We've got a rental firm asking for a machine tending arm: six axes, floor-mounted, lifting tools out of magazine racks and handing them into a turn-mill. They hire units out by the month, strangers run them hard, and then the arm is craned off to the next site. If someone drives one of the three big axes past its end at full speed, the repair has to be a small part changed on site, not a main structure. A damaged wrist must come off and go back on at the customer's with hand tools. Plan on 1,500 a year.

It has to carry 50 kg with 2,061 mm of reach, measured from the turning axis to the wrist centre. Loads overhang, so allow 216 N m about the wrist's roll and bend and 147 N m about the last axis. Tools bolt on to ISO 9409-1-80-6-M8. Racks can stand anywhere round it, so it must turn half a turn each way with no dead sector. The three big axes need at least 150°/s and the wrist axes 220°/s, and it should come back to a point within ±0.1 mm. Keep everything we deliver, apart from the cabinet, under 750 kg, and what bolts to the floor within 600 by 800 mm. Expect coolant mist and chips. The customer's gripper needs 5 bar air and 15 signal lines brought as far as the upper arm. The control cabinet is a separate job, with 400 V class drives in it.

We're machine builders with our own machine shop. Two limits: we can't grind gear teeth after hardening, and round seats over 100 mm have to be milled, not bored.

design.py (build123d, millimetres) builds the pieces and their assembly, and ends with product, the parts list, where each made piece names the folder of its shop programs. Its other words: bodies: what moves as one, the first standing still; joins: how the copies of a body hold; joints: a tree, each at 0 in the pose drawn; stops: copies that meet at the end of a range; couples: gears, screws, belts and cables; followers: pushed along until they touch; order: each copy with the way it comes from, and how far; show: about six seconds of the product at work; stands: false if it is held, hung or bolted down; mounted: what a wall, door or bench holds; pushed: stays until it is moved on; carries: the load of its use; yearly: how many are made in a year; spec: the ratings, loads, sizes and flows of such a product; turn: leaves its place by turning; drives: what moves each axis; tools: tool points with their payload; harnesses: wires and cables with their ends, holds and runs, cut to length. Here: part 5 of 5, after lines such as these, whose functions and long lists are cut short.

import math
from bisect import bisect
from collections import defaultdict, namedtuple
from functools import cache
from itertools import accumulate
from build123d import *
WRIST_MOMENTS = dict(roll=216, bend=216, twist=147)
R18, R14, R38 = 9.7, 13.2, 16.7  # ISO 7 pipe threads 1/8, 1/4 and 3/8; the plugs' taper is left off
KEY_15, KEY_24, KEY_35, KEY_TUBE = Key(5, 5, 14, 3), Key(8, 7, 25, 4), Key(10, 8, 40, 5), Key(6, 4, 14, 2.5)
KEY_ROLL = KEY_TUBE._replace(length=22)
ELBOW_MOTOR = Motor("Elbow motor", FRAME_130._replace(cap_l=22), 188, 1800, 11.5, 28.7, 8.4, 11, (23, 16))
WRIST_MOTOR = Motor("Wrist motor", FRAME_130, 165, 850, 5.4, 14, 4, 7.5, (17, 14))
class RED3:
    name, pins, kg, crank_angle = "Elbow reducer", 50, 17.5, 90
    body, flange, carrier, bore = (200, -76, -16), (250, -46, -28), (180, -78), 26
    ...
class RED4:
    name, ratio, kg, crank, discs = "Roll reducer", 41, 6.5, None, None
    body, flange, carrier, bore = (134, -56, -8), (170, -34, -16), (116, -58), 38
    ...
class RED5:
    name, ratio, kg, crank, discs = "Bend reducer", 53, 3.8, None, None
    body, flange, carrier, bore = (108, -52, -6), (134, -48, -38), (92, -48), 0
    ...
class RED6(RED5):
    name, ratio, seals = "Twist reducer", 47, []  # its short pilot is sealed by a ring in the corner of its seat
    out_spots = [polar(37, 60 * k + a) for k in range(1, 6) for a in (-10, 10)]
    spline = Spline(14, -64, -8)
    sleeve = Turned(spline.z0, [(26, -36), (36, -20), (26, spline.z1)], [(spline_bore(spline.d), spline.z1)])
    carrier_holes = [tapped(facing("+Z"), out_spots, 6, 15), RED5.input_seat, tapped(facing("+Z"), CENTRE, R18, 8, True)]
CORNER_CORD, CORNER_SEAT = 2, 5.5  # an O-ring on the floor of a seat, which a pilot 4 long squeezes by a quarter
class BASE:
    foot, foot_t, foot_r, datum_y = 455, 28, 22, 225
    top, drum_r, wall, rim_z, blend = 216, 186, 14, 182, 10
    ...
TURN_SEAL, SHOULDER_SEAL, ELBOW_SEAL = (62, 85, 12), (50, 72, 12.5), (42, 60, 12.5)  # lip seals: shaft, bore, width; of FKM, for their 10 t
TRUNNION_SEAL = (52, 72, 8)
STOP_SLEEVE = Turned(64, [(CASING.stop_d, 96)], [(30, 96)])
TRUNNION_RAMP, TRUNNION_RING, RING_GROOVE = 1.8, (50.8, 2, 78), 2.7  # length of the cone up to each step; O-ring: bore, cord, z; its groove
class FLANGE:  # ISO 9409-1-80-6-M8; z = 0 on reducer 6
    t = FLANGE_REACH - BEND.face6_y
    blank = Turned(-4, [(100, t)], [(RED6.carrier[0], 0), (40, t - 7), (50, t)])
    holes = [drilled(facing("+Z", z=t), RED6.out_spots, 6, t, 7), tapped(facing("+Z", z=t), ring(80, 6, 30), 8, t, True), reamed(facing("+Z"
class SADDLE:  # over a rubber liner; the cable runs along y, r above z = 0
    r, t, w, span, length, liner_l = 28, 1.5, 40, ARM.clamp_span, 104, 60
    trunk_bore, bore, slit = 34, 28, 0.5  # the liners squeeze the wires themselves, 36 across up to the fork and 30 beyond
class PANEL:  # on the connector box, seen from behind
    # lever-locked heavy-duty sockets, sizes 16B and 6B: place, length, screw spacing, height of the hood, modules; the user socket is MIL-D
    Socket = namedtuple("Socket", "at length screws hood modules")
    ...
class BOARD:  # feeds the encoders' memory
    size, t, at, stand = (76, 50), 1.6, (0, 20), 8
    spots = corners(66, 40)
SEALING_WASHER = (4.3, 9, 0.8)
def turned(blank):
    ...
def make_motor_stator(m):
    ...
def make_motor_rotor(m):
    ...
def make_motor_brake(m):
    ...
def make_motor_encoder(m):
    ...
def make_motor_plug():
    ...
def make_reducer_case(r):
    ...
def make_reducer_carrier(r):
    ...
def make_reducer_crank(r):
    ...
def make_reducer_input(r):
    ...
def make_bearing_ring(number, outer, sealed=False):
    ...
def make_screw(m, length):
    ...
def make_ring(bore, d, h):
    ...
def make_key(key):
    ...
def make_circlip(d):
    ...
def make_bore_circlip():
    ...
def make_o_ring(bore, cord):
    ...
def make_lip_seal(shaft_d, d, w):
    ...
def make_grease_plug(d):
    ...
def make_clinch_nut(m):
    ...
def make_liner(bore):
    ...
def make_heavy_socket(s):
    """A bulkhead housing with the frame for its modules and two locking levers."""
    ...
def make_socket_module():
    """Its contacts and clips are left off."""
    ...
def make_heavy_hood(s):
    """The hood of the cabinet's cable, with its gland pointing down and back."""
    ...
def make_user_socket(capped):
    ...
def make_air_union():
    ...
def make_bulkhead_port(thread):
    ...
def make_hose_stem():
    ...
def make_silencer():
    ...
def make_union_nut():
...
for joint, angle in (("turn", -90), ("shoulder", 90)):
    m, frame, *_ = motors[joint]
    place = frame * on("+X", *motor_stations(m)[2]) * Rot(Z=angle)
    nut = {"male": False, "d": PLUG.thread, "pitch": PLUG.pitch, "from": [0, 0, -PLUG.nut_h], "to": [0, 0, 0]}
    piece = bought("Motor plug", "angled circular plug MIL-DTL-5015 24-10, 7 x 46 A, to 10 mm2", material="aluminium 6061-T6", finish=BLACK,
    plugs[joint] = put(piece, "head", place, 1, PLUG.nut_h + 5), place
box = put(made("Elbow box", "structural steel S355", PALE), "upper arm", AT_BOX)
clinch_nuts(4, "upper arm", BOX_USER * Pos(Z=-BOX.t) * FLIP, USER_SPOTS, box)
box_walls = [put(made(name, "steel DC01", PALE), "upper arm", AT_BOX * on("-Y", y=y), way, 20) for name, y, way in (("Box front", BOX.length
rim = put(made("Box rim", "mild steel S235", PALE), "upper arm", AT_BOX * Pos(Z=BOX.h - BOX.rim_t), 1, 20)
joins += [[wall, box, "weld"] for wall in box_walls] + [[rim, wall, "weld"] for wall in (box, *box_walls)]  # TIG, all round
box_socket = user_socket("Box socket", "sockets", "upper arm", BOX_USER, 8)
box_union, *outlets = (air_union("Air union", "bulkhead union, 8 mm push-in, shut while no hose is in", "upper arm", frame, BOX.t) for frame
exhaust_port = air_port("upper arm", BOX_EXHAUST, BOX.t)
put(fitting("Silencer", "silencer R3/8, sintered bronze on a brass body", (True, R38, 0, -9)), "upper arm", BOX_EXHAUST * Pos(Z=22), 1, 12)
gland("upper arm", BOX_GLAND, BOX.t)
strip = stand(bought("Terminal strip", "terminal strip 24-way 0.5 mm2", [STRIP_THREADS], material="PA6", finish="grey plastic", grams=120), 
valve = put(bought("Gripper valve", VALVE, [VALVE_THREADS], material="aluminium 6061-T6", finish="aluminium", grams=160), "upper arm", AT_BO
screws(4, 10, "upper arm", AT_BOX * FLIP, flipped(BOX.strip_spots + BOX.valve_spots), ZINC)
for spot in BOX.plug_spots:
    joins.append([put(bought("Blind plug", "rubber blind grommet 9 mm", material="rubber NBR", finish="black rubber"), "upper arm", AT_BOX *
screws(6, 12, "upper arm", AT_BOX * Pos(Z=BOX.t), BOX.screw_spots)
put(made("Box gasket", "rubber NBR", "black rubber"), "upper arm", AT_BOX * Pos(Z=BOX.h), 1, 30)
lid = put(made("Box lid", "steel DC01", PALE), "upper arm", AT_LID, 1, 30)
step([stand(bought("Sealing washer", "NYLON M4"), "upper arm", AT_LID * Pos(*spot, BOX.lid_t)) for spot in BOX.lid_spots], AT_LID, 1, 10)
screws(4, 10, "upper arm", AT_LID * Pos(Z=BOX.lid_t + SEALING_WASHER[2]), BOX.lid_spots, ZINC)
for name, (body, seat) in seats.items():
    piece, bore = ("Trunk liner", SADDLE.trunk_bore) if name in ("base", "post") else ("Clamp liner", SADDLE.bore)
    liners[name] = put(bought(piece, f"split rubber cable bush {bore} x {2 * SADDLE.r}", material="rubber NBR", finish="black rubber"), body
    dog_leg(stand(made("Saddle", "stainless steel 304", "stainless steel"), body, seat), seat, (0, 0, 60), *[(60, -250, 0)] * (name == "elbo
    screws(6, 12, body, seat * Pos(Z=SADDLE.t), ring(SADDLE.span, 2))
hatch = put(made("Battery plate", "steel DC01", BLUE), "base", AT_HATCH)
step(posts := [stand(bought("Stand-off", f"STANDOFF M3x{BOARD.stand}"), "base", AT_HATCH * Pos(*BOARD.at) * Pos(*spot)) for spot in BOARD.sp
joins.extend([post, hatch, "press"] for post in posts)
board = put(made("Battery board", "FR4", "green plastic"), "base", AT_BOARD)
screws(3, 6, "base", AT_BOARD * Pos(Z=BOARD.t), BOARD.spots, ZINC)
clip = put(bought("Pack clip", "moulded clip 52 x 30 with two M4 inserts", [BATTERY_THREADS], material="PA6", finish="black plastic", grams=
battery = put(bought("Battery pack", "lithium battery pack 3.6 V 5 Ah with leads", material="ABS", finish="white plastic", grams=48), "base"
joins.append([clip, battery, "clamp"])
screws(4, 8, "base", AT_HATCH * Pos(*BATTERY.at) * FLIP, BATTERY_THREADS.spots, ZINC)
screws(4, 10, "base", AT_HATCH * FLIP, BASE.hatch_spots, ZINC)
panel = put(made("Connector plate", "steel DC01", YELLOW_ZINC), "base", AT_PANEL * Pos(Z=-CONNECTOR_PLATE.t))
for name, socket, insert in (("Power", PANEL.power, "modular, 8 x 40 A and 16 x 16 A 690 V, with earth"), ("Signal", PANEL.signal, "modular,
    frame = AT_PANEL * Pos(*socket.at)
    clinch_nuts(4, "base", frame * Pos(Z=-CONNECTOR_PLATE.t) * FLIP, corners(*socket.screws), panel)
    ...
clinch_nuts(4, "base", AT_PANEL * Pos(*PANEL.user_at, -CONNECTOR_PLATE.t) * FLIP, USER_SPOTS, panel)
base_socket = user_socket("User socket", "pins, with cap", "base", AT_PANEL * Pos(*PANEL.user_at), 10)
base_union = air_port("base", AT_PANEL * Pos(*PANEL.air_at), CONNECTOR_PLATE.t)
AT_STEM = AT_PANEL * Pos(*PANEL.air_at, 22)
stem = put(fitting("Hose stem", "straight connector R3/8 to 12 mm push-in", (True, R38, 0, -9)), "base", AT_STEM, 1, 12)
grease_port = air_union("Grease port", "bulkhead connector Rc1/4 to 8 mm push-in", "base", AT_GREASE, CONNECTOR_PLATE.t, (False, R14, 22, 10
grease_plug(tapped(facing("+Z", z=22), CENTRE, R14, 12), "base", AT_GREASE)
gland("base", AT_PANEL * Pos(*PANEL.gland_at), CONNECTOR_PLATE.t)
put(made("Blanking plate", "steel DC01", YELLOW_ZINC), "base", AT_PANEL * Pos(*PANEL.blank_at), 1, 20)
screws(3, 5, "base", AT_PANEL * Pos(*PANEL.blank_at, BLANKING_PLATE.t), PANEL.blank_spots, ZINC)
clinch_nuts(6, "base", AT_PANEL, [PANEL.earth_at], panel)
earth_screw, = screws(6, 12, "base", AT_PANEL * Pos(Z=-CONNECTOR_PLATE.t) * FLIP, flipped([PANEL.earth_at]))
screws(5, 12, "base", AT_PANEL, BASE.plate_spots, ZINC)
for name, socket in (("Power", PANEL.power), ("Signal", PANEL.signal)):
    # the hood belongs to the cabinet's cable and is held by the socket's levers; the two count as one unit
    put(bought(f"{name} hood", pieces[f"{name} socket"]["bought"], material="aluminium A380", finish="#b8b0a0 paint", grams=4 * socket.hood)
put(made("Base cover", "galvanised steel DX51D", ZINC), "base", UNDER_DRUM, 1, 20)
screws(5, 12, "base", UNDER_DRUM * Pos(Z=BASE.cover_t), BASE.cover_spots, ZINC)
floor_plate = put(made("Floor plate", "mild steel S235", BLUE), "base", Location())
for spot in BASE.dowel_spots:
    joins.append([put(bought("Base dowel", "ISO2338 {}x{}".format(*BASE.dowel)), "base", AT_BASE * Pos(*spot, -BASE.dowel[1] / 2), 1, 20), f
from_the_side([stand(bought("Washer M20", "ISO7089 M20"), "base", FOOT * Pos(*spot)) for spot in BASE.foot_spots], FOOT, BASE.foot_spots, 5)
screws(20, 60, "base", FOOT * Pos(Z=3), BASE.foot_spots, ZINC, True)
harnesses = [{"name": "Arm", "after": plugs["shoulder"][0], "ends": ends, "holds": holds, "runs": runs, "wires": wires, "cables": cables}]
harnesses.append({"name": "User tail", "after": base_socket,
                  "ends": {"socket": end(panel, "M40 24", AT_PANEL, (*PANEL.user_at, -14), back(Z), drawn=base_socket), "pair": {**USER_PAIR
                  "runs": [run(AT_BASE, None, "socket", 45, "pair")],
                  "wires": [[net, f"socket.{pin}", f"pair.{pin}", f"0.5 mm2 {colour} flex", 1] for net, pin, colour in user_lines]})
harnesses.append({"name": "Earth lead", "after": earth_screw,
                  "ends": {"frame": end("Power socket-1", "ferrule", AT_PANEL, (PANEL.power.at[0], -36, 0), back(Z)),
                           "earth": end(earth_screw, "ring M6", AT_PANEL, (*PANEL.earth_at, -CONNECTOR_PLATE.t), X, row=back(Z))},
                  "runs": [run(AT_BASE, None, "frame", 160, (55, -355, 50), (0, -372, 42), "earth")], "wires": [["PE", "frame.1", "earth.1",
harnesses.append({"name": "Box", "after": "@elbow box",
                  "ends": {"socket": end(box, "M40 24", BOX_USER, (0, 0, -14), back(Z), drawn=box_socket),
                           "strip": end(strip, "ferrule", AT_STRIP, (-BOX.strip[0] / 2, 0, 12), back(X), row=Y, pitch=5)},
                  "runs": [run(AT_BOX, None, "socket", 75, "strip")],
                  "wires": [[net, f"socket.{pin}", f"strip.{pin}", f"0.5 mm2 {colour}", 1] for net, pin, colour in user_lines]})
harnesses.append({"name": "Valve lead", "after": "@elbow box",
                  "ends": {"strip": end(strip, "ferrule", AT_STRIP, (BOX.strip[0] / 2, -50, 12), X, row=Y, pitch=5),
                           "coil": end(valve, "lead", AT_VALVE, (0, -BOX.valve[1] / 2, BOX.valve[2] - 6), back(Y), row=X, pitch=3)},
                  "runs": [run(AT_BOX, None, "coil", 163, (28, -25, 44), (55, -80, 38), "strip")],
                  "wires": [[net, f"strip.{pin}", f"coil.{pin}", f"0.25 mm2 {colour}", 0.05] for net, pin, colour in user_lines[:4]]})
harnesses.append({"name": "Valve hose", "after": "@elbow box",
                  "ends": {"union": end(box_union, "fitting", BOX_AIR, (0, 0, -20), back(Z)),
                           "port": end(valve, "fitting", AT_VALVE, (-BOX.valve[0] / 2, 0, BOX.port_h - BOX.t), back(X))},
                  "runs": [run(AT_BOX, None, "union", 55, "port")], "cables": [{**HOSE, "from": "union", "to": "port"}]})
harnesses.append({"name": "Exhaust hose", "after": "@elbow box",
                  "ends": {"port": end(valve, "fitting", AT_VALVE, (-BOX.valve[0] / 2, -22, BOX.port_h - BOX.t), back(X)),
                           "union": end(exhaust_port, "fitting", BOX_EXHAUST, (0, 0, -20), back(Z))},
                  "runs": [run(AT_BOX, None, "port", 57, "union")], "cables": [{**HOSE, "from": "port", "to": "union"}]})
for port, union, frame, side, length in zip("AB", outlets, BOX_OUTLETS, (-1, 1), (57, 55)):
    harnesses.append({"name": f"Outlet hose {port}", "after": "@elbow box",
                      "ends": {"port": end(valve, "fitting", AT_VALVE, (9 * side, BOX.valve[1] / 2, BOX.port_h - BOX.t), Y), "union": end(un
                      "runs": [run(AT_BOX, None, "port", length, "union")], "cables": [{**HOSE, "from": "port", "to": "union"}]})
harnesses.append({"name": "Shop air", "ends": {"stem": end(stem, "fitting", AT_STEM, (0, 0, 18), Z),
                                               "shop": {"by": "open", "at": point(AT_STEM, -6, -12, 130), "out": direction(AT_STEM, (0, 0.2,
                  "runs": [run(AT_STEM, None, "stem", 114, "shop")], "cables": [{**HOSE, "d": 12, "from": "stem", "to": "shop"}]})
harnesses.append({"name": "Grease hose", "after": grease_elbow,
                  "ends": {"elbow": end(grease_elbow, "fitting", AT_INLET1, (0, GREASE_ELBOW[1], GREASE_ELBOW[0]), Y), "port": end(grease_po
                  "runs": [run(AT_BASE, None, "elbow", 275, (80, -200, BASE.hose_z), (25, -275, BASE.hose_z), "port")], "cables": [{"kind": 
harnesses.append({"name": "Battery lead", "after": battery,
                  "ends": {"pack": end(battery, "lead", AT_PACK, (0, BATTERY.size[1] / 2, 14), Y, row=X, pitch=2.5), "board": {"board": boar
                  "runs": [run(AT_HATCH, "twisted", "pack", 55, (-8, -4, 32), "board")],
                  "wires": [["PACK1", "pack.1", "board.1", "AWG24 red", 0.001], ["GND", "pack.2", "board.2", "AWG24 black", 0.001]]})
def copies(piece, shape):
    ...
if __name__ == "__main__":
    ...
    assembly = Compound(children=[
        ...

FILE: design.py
        *copies("Elbow reducer crank", make_reducer_crank(RED3)),  # Elbow reducer crank
        *copies("O-ring 195", make_o_ring(195, 3)),  # O-ring 195
        *copies("O-ring 175", make_o_ring(175, 3)),  # O-ring 175
        *copies("Lip seal 42", make_lip_seal(*ELBOW_SEAL)),  # Lip seal 42
        *copies("Elbow motor stator", make_motor_stator(ELBOW_MOTOR)),  # Elbow motor stator
        *copies("Elbow motor rotor", make_motor_rotor(ELBOW_MOTOR)),  # Elbow motor rotor
        *copies("Elbow motor brake", make_motor_brake(ELBOW_MOTOR)),  # Elbow motor brake
        *copies("Elbow motor encoder", make_motor_encoder(ELBOW_MOTOR)),  # Elbow motor encoder
        *copies("Key 8x7", make_key(KEY_24)),  # Key 8x7
        *copies("Stop sleeve", turned(STOP_SLEEVE)),  # Stop sleeve
        *copies("Circlip 35", make_circlip(35)),  # Circlip 35
        *copies("Bearing 6007 inner", make_bearing_ring(6007, False)),  # Bearing 6007 inner
        *copies("Bearing 6007 outer", make_bearing_ring(6007, True)),  # Bearing 6007 outer
        *copies("Key 6x4", make_key(KEY_TUBE)),  # Key 6x4
        *copies("Roll wheel key", make_key(KEY_ROLL)),  # Roll wheel key
        *copies("Roll reducer case", make_reducer_case(RED4)),  # Roll reducer case
        *copies("Roll reducer carrier", make_reducer_carrier(RED4)),  # Roll reducer carrier
        *copies("Roll reducer input", make_reducer_input(RED4)),  # Roll reducer input
        *copies("O-ring 129", make_o_ring(129, 3)),  # O-ring 129
        *copies("Circlip 25", make_circlip(25)),  # Circlip 25
        *copies("Bearing 6906 inner", make_bearing_ring(6906, False)),  # Bearing 6906 inner
        *copies("Bearing 6906 outer", make_bearing_ring(6906, True)),  # Bearing 6906 outer
        *copies("Bearing 6804 inner", make_bearing_ring(6804, False)),  # Bearing 6804 inner
        *copies("Bearing 6804 outer", make_bearing_ring(6804, True)),  # Bearing 6804 outer
        *copies("Bearing 6002 inner", make_bearing_ring(6002, False)),  # Bearing 6002 inner
        *copies("Bearing 6002 outer", make_bearing_ring(6002, True)),  # Bearing 6002 outer
        *copies("Bearing 6005-2RS inner", make_bearing_ring(6005, False, True)),  # Bearing 6005-2RS inner
        *copies("Bearing 6005-2RS outer", make_bearing_ring(6005, True, True)),  # Bearing 6005-2RS outer
        *copies("Bearing 6002-2RS inner", make_bearing_ring(6002, False, True)),  # Bearing 6002-2RS inner
        *copies("Bearing 6002-2RS outer", make_bearing_ring(6002, True, True)),  # Bearing 6002-2RS outer
        *copies("Key 5x5", make_key(KEY_15)),  # Key 5x5
        *copies("Circlip 15", make_circlip(15)),  # Circlip 15
        *copies("Bearing 6910 inner", make_bearing_ring(6910, False)),  # Bearing 6910 inner
        *copies("Bearing 6910 outer", make_bearing_ring(6910, True)),  # Bearing 6910 outer
        *copies("Trunnion seal", make_lip_seal(*TRUNNION_SEAL)),  # Trunnion seal
        *copies("O-ring 51", make_o_ring(*TRUNNION_RING[:2])),  # O-ring 51
        *copies("Bend reducer case", make_reducer_case(RED5)),  # Bend reducer case
        *copies("Bend reducer carrier", make_reducer_carrier(RED5)),  # Bend reducer carrier
        *copies("Bend reducer input", make_reducer_input(RED5)),  # Bend reducer input
        *copies("O-ring 103", make_o_ring(103, 3)),  # O-ring 103
        *copies("O-ring 104", make_o_ring(104, CORNER_CORD)),  # O-ring 104
        *copies("O-ring 106", make_o_ring(106, CORNER_CORD)),  # O-ring 106
        *copies("Bore circlip", make_bore_circlip()),  # Bore circlip
        *copies("Idler washer", make_ring(6.4, 18, 1.6)),  # Idler washer
        *copies("Twist reducer case", make_reducer_case(RED6)),  # Twist reducer case
        *copies("Twist reducer carrier", make_reducer_carrier(RED6)),  # Twist reducer carrier
        *copies("Twist reducer input", make_reducer_input(RED6)),  # Twist reducer input
        *copies("Grease plug 10", make_grease_plug(R18)),  # Grease plug 10
        *copies("Dowel", make_dowel(6, 18)),  # Dowel
        *copies("Base dowel", make_dowel(*BASE.dowel)),  # Base dowel
        *copies("Wrist motor stator", make_motor_stator(WRIST_MOTOR)),  # Wrist motor stator
        *copies("Wrist motor rotor", make_motor_rotor(WRIST_MOTOR)),  # Wrist motor rotor
        *copies("Wrist motor brake", make_motor_brake(WRIST_MOTOR)),  # Wrist motor brake
        *copies("Wrist motor encoder", make_motor_encoder(WRIST_MOTOR)),  # Wrist motor encoder
        *copies("Motor plug", make_motor_plug()),  # Motor plug
        *copies("Clinch nut M4", make_clinch_nut(4)),  # Clinch nut M4
        *copies("Box socket", make_user_socket(False)),  # Box socket
        *copies("Air union", make_air_union()),  # Air union
        *copies("Union nut", make_union_nut()),  # Union nut
        *copies("Silencer", make_silencer()),  # Silencer
        *copies("Cable gland", make_cable_gland()),  # Cable gland
        *copies("Gland nut", make_gland_nut()),  # Gland nut
        *copies("Terminal strip", make_terminal_strip()),  # Terminal strip
        *copies("Gripper valve", make_valve()),  # Gripper valve
        *copies("Blind plug", make_blind_plug()),  # Blind plug
        *copies("Sealing washer", make_ring(*SEALING_WASHER)),  # Sealing washer
        *copies("Clamp liner", make_liner(SADDLE.bore)),  # Clamp liner
        *copies("Trunk liner", make_liner(SADDLE.trunk_bore)),  # Trunk liner

        *copies("Stand-off", make_ring(3, 4.2, BOARD.stand)),  # Stand-off
        *copies("Pack clip", make_pack_clip()),  # Pack clip
        *copies("Battery pack", make_battery()),  # Battery pack
        *copies("Power socket", make_heavy_socket(PANEL.power)),  # Power socket
        *copies("Signal socket", make_heavy_socket(PANEL.signal)),  # Signal socket
        *copies("Power module", make_socket_module()),  # Power module
        *copies("Signal module", make_socket_module()),  # Signal module
        *copies("User socket", make_user_socket(True)),  # User socket
        *copies("Air port", make_bulkhead_port(R38)),  # Air port
        *copies("Grease port", make_bulkhead_port(R14)),  # Grease port
        *copies("Hose stem", make_hose_stem()),  # Hose stem
        *copies("Power hood", make_heavy_hood(PANEL.power)),  # Power hood
        *copies("Signal hood", make_heavy_hood(PANEL.signal)),  # Signal hood
        *copies("Washer M20", make_ring(21, 37, 3)),  # Washer M20
        *copies("Screw M3x5", make_screw(3, 5)),  # Screw M3x5
        *copies("Screw M3x6", make_screw(3, 6)),  # Screw M3x6
        *copies("Screw M4x8", make_screw(4, 8)),  # Screw M4x8
        *copies("Screw M4x10", make_screw(4, 10)),  # Screw M4x10
        *copies("Screw M5x12", make_screw(5, 12)),  # Screw M5x12
        *copies("Screw M5x16", make_screw(5, 16)),  # Screw M5x16
        *copies("Painted screw M5x16", make_screw(5, 16)),  # Painted screw M5x16
        *copies("Screw M6x12", make_screw(6, 12)),  # Screw M6x12
        *copies("Screw M6x16", make_screw(6, 16)),  # Screw M6x16
        *copies("Screw M6x20", make_screw(6, 20)),  # Screw M6x20
        *copies("Screw M6x30", make_screw(6, 30)),  # Screw M6x30
        *copies("Screw M6x35", make_screw(6, 35)),  # Screw M6x35
        *copies("Screw M6x50", make_screw(6, 50)),  # Screw M6x50
        *copies("Screw M6x80", make_screw(6, 80)),  # Screw M6x80
        *copies("Screw M6x110", make_screw(6, 110)),  # Screw M6x110
        *copies("Screw M8x16", make_screw(8, 16)),  # Screw M8x16
        *copies("Screw M8x25", make_screw(8, 25)),  # Screw M8x25
        *copies("Painted screw M8x35", make_screw(8, 35)),  # Painted screw M8x35
        *copies("Screw M8x30", make_screw(8, 30)),  # Screw M8x30
        *copies("Screw M8x50", make_screw(8, 50)),  # Screw M8x50
        *copies("Painted screw M8x50", make_screw(8, 50)),  # Painted screw M8x50
        *copies("Screw M8x55", make_screw(8, 55)),  # Screw M8x55
        *copies("Screw M8x65", make_screw(8, 65)),  # Screw M8x65
        *copies("Screw M8x120", make_screw(8, 120)),  # Screw M8x120
        *copies("Screw M8x130", make_screw(8, 130)),  # Screw M8x130
        *copies("Screw M10x30", make_screw(10, 30)),  # Screw M10x30
        *copies("Painted screw M10x40", make_screw(10, 40)),  # Painted screw M10x40
        *copies("Painted screw M10x55", make_screw(10, 55)),  # Painted screw M10x55
        *copies("Screw M12x30", make_screw(12, 30)),  # Screw M12x30
        *copies("Screw M12x35", make_screw(12, 35)),  # Screw M12x35
        *copies("Painted screw M12x40", make_screw(12, 40)),  # Painted screw M12x40
        *copies("Painted screw M12x45", make_screw(12, 45)),  # Painted screw M12x45
        *copies("Screw M12x65", make_screw(12, 65)),  # Screw M12x65
        *copies("Screw M12x100", make_screw(12, 100)),  # Screw M12x100
        *copies("Screw M12x110", make_screw(12, 110)),  # Screw M12x110
        *copies("Painted screw M16x60", make_screw(16, 60)),  # Painted screw M16x60
        *copies("Screw M20x60", make_screw(20, 60)),  # Screw M20x60
    ])

product = {
    "name": "Six-axis tool-handling arm, 50 kg",
    "yearly": 1500,
    "pieces": pieces,
    "bodies": bodies,
    "joins": joins,
    "joints": joints,
    "stops": stops,
    "couples": couples,
    # Stretched level with 50 kg, the shoulder and the elbow use 0.8 and 0.7 of their rated torque; at the wrist's full moment, 0.9 and 0.8.
    "drives": drives,
    "followers": [{"joint": "stop lever", "between": [lever, head], "pushed": True}],
    "tools": [{"on": flange, "at": point(AT_FLANGE, 0, 0, FLANGE.t), "payload_kg": 50}],
    "carries": [{"on": [flange], "newtons": 490}],
    "harnesses": harnesses,
    "order": order,
    "show": [{"move": {"turn": -88, "shoulder": 10, "elbow": 46, "roll": -90, "bend": 10}, "seconds": 1.1},
             {"move": {"shoulder": 32, "elbow": 72, "bend": 6}, "seconds": 0.6},
             {"move": {"shoulder": 4, "elbow": 50, "bend": 0}, "seconds": 0.6},
             {"move": {"turn": 95, "roll": 0, "bend": -60, "twist": -180}, "seconds": 1.6},
             {"move": {"shoulder": 45, "elbow": 80, "bend": -85}, "seconds": 0.8},
             {"move": {"turn": 0, "shoulder": 0, "elbow": 0, "roll": 0, "bend": 0, "twist": 0}, "seconds": 1.5}],
    "stands": False,
    "mounted": [floor_plate],
    "spec": {"grams": 654000, "mates": [[flange, "PCD 80"]],
             "loads": [{"joint": joint, "newton_metres": moment} for joint, moment in WRIST_MOMENTS.items()],
             "flows": [{"of": "air", "bar": 5, "in": point(AT_STEM, 0, 0, 15), "out": point(AT_STEM, 0, 0, -40), "bore": 5}]},
}
